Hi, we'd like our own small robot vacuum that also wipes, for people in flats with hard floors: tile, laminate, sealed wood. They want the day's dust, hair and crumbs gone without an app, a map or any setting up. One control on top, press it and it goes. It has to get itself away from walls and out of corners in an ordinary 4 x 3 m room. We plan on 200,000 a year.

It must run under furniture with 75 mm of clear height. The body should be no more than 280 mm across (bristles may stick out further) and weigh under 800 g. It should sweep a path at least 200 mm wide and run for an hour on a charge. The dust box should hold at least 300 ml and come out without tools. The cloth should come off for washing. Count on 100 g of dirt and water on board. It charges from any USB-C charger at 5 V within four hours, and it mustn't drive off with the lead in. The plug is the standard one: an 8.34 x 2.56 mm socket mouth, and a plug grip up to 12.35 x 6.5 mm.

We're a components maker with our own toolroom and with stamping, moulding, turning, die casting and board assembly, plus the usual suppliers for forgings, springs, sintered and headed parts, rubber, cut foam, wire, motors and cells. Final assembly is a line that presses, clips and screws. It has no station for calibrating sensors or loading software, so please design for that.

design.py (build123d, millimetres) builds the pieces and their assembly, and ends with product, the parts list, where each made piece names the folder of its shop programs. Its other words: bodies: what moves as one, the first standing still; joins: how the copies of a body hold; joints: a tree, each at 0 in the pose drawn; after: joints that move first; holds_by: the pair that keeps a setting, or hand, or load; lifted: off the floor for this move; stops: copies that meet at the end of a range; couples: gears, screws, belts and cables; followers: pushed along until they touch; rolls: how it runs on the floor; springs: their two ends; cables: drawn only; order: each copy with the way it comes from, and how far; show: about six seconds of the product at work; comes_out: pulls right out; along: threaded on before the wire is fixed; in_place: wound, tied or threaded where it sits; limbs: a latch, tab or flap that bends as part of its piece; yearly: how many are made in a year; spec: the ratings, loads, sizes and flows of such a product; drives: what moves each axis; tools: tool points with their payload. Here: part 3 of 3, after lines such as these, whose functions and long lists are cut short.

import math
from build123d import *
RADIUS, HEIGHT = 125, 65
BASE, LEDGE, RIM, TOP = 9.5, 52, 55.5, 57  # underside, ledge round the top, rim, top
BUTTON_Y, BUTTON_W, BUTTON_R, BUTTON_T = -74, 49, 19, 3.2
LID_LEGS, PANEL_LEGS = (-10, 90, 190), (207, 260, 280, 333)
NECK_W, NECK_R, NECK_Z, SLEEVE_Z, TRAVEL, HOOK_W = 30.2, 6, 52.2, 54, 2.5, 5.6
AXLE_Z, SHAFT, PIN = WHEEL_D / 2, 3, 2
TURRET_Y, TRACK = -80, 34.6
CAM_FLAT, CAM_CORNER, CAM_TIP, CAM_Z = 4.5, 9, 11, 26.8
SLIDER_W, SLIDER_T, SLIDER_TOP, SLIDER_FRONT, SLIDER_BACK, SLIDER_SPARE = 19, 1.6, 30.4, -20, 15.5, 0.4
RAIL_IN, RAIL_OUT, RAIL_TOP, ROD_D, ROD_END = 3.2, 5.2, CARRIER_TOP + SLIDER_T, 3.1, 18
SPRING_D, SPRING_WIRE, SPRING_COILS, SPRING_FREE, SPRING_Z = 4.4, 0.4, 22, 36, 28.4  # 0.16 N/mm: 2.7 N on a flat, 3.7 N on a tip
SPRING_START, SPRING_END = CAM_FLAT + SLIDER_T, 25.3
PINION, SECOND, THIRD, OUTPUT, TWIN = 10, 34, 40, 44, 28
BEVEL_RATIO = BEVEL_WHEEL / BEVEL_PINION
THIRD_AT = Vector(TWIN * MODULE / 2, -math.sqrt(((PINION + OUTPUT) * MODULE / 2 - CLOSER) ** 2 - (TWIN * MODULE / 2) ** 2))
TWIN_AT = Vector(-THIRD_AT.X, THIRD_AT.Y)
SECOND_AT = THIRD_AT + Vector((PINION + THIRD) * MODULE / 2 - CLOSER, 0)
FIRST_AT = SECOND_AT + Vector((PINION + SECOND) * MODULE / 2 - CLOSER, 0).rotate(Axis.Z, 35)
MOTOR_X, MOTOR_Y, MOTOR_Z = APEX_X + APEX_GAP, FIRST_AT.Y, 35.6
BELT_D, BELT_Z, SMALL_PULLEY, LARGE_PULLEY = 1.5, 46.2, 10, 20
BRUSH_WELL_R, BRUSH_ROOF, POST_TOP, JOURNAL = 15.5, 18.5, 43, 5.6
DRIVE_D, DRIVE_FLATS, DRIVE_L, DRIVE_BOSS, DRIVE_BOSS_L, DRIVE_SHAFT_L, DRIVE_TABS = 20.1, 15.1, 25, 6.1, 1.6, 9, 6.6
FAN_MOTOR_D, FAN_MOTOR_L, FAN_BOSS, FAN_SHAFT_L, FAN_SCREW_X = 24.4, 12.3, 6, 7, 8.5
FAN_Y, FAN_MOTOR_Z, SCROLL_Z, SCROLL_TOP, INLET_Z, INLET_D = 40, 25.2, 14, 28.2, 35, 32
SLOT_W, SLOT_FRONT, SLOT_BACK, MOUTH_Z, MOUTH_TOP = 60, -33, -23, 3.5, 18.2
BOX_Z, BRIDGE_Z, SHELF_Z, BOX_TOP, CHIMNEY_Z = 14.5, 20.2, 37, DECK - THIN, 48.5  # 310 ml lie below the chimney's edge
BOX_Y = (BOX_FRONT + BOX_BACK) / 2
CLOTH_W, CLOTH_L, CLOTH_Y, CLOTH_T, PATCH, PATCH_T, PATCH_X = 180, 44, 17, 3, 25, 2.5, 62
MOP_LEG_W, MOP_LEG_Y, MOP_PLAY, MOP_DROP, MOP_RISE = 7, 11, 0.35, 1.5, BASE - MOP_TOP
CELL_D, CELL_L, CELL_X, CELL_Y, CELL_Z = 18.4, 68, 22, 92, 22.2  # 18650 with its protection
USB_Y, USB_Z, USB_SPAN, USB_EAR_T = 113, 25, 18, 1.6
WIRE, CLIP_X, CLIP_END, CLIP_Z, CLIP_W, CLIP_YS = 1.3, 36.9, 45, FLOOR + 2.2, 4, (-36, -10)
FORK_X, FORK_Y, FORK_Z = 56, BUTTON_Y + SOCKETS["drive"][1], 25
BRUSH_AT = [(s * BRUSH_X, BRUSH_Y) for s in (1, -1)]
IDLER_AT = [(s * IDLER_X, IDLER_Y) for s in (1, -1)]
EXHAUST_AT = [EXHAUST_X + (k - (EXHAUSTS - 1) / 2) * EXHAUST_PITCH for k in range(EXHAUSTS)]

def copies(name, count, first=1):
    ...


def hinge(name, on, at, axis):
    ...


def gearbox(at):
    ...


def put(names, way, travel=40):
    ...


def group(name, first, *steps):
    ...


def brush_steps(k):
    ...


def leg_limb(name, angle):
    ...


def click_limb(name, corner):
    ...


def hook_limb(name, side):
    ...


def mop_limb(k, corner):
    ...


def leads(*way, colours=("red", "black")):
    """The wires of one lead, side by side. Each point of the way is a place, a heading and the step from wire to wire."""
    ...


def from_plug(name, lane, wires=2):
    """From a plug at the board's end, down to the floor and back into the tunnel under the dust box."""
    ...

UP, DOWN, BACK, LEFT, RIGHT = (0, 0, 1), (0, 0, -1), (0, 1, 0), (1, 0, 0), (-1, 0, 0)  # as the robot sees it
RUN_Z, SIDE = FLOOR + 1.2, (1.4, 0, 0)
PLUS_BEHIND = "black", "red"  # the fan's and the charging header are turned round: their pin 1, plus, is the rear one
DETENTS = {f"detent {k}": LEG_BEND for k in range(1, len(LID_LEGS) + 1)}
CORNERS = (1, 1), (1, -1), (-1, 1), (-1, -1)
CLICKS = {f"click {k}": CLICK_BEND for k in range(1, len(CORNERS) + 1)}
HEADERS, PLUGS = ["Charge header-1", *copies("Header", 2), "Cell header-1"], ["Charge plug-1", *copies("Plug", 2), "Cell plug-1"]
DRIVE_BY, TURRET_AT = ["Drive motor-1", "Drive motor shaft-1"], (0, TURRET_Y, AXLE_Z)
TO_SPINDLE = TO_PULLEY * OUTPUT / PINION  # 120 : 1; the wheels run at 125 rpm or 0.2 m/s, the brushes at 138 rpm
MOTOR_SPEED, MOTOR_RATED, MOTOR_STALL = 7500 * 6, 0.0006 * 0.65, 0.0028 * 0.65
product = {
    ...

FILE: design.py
    "joints": [
        hinge("spindle", "body", gearbox(Vector()), UP),
        hinge("turret", "spindle", TURRET_AT, UP),  # counted from the spindle, on which it swivels; the cam holds it to the body
        hinge("axle", "turret", TURRET_AT, LEFT),
        {"name": "slider", "type": "slide", "on": "turret", "moves": "slider", "at": [0, TURRET_Y + CAM_FLAT, SPRING_Z], "axis": BACK, "range": [-SLIDER_SPARE, SPRING_END - ROD_END]},
        hinge("left idler", "body", (*IDLER_AT[0], AXLE_Z), LEFT),
        hinge("right idler", "body", (*IDLER_AT[1], AXLE_Z), LEFT),
        hinge("third gear", "body", gearbox(THIRD_AT), UP),
        hinge("second gear", "body", gearbox(SECOND_AT), UP),
        hinge("first gear", "body", gearbox(FIRST_AT), UP),
        hinge("drive rotor", "body", (MOTOR_X, MOTOR_Y + TURRET_Y, MOTOR_Z), LEFT),
        hinge("twin pulley", "body", (*gearbox(TWIN_AT)[:2], BELT_Z), UP),
        hinge("left brush", "body", (*BRUSH_AT[0], BRUSH_ROOF), UP),
        hinge("right brush", "body", (*BRUSH_AT[1], BRUSH_ROOF), UP),
        hinge("fan", "body", (0, FAN_Y, FAN_MOTOR_Z), DOWN),
        {"name": "button", "type": "slide", "on": "body", "moves": "button", "at": [0, BUTTON_Y, TOP], "axis": DOWN, "range": [0, TRAVEL], "holds_by": ["Switch stem-1", "Switch-1"]},
        {"name": "mop", "type": "slide", "on": "body", "moves": "mop", "at": [0, CLOTH_Y, BASE], "axis": UP, "range": [-MOP_DROP, MOP_RISE], "holds_by": "load", "lifted": True},
        # Shut, lid and box are held by ramped detents, which a plain pull undoes
        {"name": "lid", "type": "slide", "on": "body", "moves": "lid", "at": [0, 0, TOP], "axis": UP, "range": [0, 70], "comes_out": True,
         "after": DETENTS, "holds_by": "hand"},
        {"name": "dust box", "type": "slide", "on": "body", "moves": "dust box", "at": [0, BOX_Y, BOX_TOP], "axis": UP, "range": [0, 45], "comes_out": True,
         "after": {**DETENTS, "lid": 70, **CLICKS}, "holds_by": "hand"},
    ],
    "couples": [
        {"follows": "axle", "drive": "turret", "ratio": -BEVEL_RATIO, "between": ["Axle pinion-1", "Bevel gear-1"]},
        {"follows": "third gear", "drive": "spindle", "ratio": -OUTPUT / PINION, "between": ["Third gear-1", "Output gear-1"]},
        {"follows": "second gear", "drive": "third gear", "ratio": -THIRD / PINION, "between": ["Second gear-1", "Third gear-1"]},
        {"follows": "first gear", "drive": "second gear", "ratio": -SECOND / PINION, "between": ["First gear-1", "Second gear-1"]},
        {"follows": "drive rotor", "drive": "first gear", "ratio": -BEVEL_RATIO, "between": ["Motor pinion-1", "First gear-1"]},
        {"follows": "twin pulley", "drive": "third gear", "ratio": -1, "between": ["Twin pulley-1", "Drive pulley-1"]},
        {"follows": "left brush", "drive": "third gear", "between": ["Brush pulley-1", "Drive pulley-1"], "belt": "Belt-1"},
        {"follows": "right brush", "drive": "twin pulley", "between": ["Brush pulley-2", "Twin pulley-1"], "belt": "Belt-2"},
    ],
    "limbs": [*map(leg_limb, DETENTS, LID_LEGS), *map(click_limb, CLICKS, CORNERS), hook_limb("rear hook", 1), hook_limb("front hook", -1),
              *[mop_limb(k, corner) for k, corner in enumerate(CORNERS, 1)]],
    "followers": [{"joint": "slider", "between": ["Slider-1", "Chassis-1"], "toward": -1}],
    "springs": [{"copy": "Centring spring-1", "from": ["slider", [0, TURRET_Y + SPRING_START, SPRING_Z]], "to": ["turret", [0, TURRET_Y + SPRING_END, SPRING_Z]]}],
    "stops": [{"joint": "button", "at": TRAVEL, "between": ["Button-1", "Front panel-1"]},
              {"joint": "mop", "at": -MOP_DROP, "between": ["mop leg 1", "Chassis-1"]}, {"joint": "mop", "at": MOP_RISE, "between": ["Mop plate-1", "Chassis-1"]}],
    "rolls": {"along": [0, -1, 0], "wheels": [["axle", "Tyre-1"], ["axle", "Tyre-2"], ["left idler", "Tyre-3"], ["right idler", "Tyre-4"]], "driven_by": "axle"},
    "drives": [
        {"joint": "spindle", "by": DRIVE_BY, "rated": MOTOR_RATED * TO_SPINDLE, "peak": MOTOR_STALL * TO_SPINDLE, "speed": MOTOR_SPEED / TO_SPINDLE},
        {"joint": "fan", "by": ["Fan motor-1", "Fan motor shaft-1"], "rated": 0.0014, "peak": 0.005, "speed": 10800 * 6},
    ],
    "tools": [{"on": "Dust box-1", "at": [0, BOX_Y, SHELF_Z], "payload_kg": 0.1}],
    # Supply: one cell, 3.7 V, 0.95 A running and 2.7 A at the start, by the three-wire lead (plus, minus, thermistor) to BT1; its own protection ends the run at 3.0 V.
    # Motors: the button's switch SW1 feeds the inverter U2, and this drives the transistor Q1, which feeds or cuts both, each by its own pair and shunt:
    # drive motor 0.25 A from J3 and R1 (stall 0.65 A at 3.0 V), fan motor 0.68 A from J2 and R2 (stall 1.5 A at 3.0 V).
    # Cut-off: the double comparator U3 latches Q1 off after 2 s above 0.45 A in R1 or 1.1 A in R2, until SW1 is switched off.
    # Charging: 5 V, 0.5 A from the USB-C socket by its pair to J1 and the charger U1, which watches the cell's thermistor; U2 keeps the motors off meanwhile.
    "cables": [
        *leads(*from_plug("drive", 0)[:2], ((FORK_X - 3, FORK_Y, FORK_Z), LEFT, (0, WIRE, 0)), ((FORK_X + 2, FORK_Y, FORK_Z), LEFT, (0, WIRE, 0)),
               ((79, -76, MOTOR_Z - 3), (0, -1, 0), (2, 0, 0)), ((MOTOR_X + DRIVE_L + 3, MOTOR_Y + TURRET_Y, MOTOR_Z), RIGHT, (0, -2 * DRIVE_TABS, 0))),
        *leads(*from_plug("cell", 41, 3), ((41, 40, RUN_Z), BACK, (-1.4, 0, 0)), ((50, 64, RUN_Z), BACK, (-1.6, 0, 0)),
               ((CELL_X + CELL_L / 2 - 4, CELL_Y - CELL_D / 2, CELL_Z), BACK, (-1.6, 0, 0)), colours=("red", "black", "white")),
        *leads(*from_plug("fan", 38.5), ((-38.5, 20, RUN_Z), BACK, SIDE), ((-FAN_MOTOR_D / 2 - 2.5, FAN_Y, FAN_MOTOR_Z - FAN_MOTOR_L), LEFT, (0, -4, 0)), colours=PLUS_BEHIND),
        *leads(*from_plug("charge", 42.5), ((-42.5, 30, RUN_Z), BACK, SIDE), ((-30, 55, RUN_Z), (2, 3, 0), (1.3, -0.8, 0)), ((-16.2, 80, RUN_Z), BACK, SIDE),
               ((-16.2, 98, RUN_Z), BACK, SIDE), ((-9, 106.5, RUN_Z), (3, 1, 0), (0.5, -1.5, 0)), ((0, USB_Y - 3, USB_Z - 3), UP, (0, -2, 0)), colours=PLUS_BEHIND),
    ],
    "order": [
        {"put": ["Chassis-1"]},
        put(copies("Weight", 2), UP, 15),
        put(copies("Weight screw", 2), UP, 10),
        group("drive motor", DRIVE_BY, put("Motor pinion-1", RIGHT, 10)),
        group("spindle", "Spindle-1", put("Output gear-1", UP, 12)),
        group("third gear", "Pulley shaft-1", put("Third gear-1", DOWN, 10)),
        group("gearbox", "Gear case-1", put(copies("Gear pin", 2), UP, 12), put("@drive motor", UP, 20), put("@spindle", UP, 25), put("Second gear-1", UP, 12),
              put("@third gear", UP, 12), put("First gear-1", UP, 12), put("Gear lid-1", UP, 15), put(copies("Gearbox screw", 3), UP, 10),
              put("Drive pulley-1", UP, 10), put("Twin pulley-1", UP, 10), put("Pulley pin-1", UP, 14)),
        put("@gearbox", UP),
        put(copies("Gearbox screw", 2, 4), UP, 12),
        group("slider", "Slider-1", put("Centring spring-1", BACK, 15)),
        group("turret", "Turret carrier-1", put("@slider", UP, 10)),
        put("@turret", DOWN, 30),
        put("Bevel gear-1", DOWN, 25),
        *[group(f"fixed wheel {k}", f"Fixed wheel-{k}", put(f"Tyre-{k}", LEFT, 14)) for k in (1, 2)],
        *[group(f"idler {k}", f"Free wheel-{k}", put(f"Tyre-{k + 2}", LEFT, 14), put(f"Idler pin-{k}", LEFT, 30)) for k in (1, 2)],
        group("axle", "Axle-1", put("Axle pinion-1", RIGHT, 25), put("@fixed wheel 1", LEFT, 15), put("@fixed wheel 2", RIGHT, 15)),
        put("@axle", DOWN, 30),
        put("Turret cap-1", DOWN, 15),
        put(copies("Turret screw", 2), DOWN, 15),
        put(copies("Brush shaft", 2), DOWN, 45),
        put(copies("Brush pulley", 2), UP, 10),
        {"put": copies("Belt", 2), "in_place": "wound"},  # endless, and stretched over their pulleys
        group("fan", "Fan scroll-1", put(["Fan motor-1", "Fan motor shaft-1"], DOWN, 22), put(copies("Motor screw", 2), UP, 10), put("Impeller-1", UP, 20),
              put("Fan cover-1", UP, 10), put("Fan seal-1", UP, 5)),
        put("@fan", UP),
        put(copies("Fan screw", 4), UP, 15),
        put(["Mouth-1", "Lip-1"], UP, 20),
        put("Clamp strip-1", UP, 10),
        put(copies("Strip screw", 3), UP, 10),
        put("@idler 1", DOWN, 25),
        put("@idler 2", DOWN, 25),
        put("Cell pad-1", UP, 10),
        put("Cell-1", UP, 20),
        put("Cell strap-1", UP, 10),
        put(copies("Strap screw", 2), UP, 10),
        put("Charging socket-1", UP, 10),
        put(copies("Socket screw", 2), UP, 10),
        group("board", "Board-1", put(["Switch-1", "Switch stem-1"], UP, 6), put(HEADERS, UP, 6)),
        put("@board", UP, 10),
        put(copies("Board screw", 2), UP, 10),
        put(PLUGS[:2], RIGHT, 8),
        put(PLUGS[2:], LEFT, 8),
        put("Shell-1", UP, 55),
        put(copies("Case screw", 6), DOWN, 45),
        group("front panel", "Front panel-1", put("Button-1", UP, 26)),
        put("@front panel", UP, 26),
        group("filter", "Filter frame-1", put("Filter-1", UP, 5)),
        group("dust box", "Dust box-1", put("Intake seal-1", DOWN, 10), put("@filter", UP, 20), put("Box cover-1", UP, 18)),
        put("@dust box", UP, 50),
        put("Lid-1", UP, 20),
        brush_steps(1), put("@brush 1", DOWN, 15),
        brush_steps(2), put("@brush 2", DOWN, 15),
        group("mop plate", "Mop plate-1", put(copies("Hook patch", 2), DOWN, 5)),
        put("@mop plate", DOWN, 12),
        put("Wiping cloth-1", DOWN, 5),
    ],
    "show": [
        {"move": {"button": TRAVEL}, "seconds": 0.4},
        {"move": {"button": 1.5}, "seconds": 0.2},
        {"move": {"spindle": 540, "turret": -540, "fan": 7200}, "seconds": 2, "steady": True},
        {"move": {"spindle": 900, "fan": 12240}, "seconds": 1.4, "steady": True},
        {"move": {"spindle": 1260, "turret": -900, "fan": 17280}, "seconds": 1.4, "steady": True},
        {"move": {"button": TRAVEL}, "seconds": 0.3},
        {"move": {"button": 0}, "seconds": 0.3},
    ],
    "spec": {
        "size": [None, 2 * RADIUS, HEIGHT],
        "grams": 760,
        "volts": 3.7, "watts": 3.5, "run_hours": 1,
        "flows": [{"of": "air", "in": [0, (SLOT_FRONT + SLOT_BACK) / 2, MOUTH_Z + 1], "out": [EXHAUST_AT[1], 98, BASE + 0.5]}],
    },
}
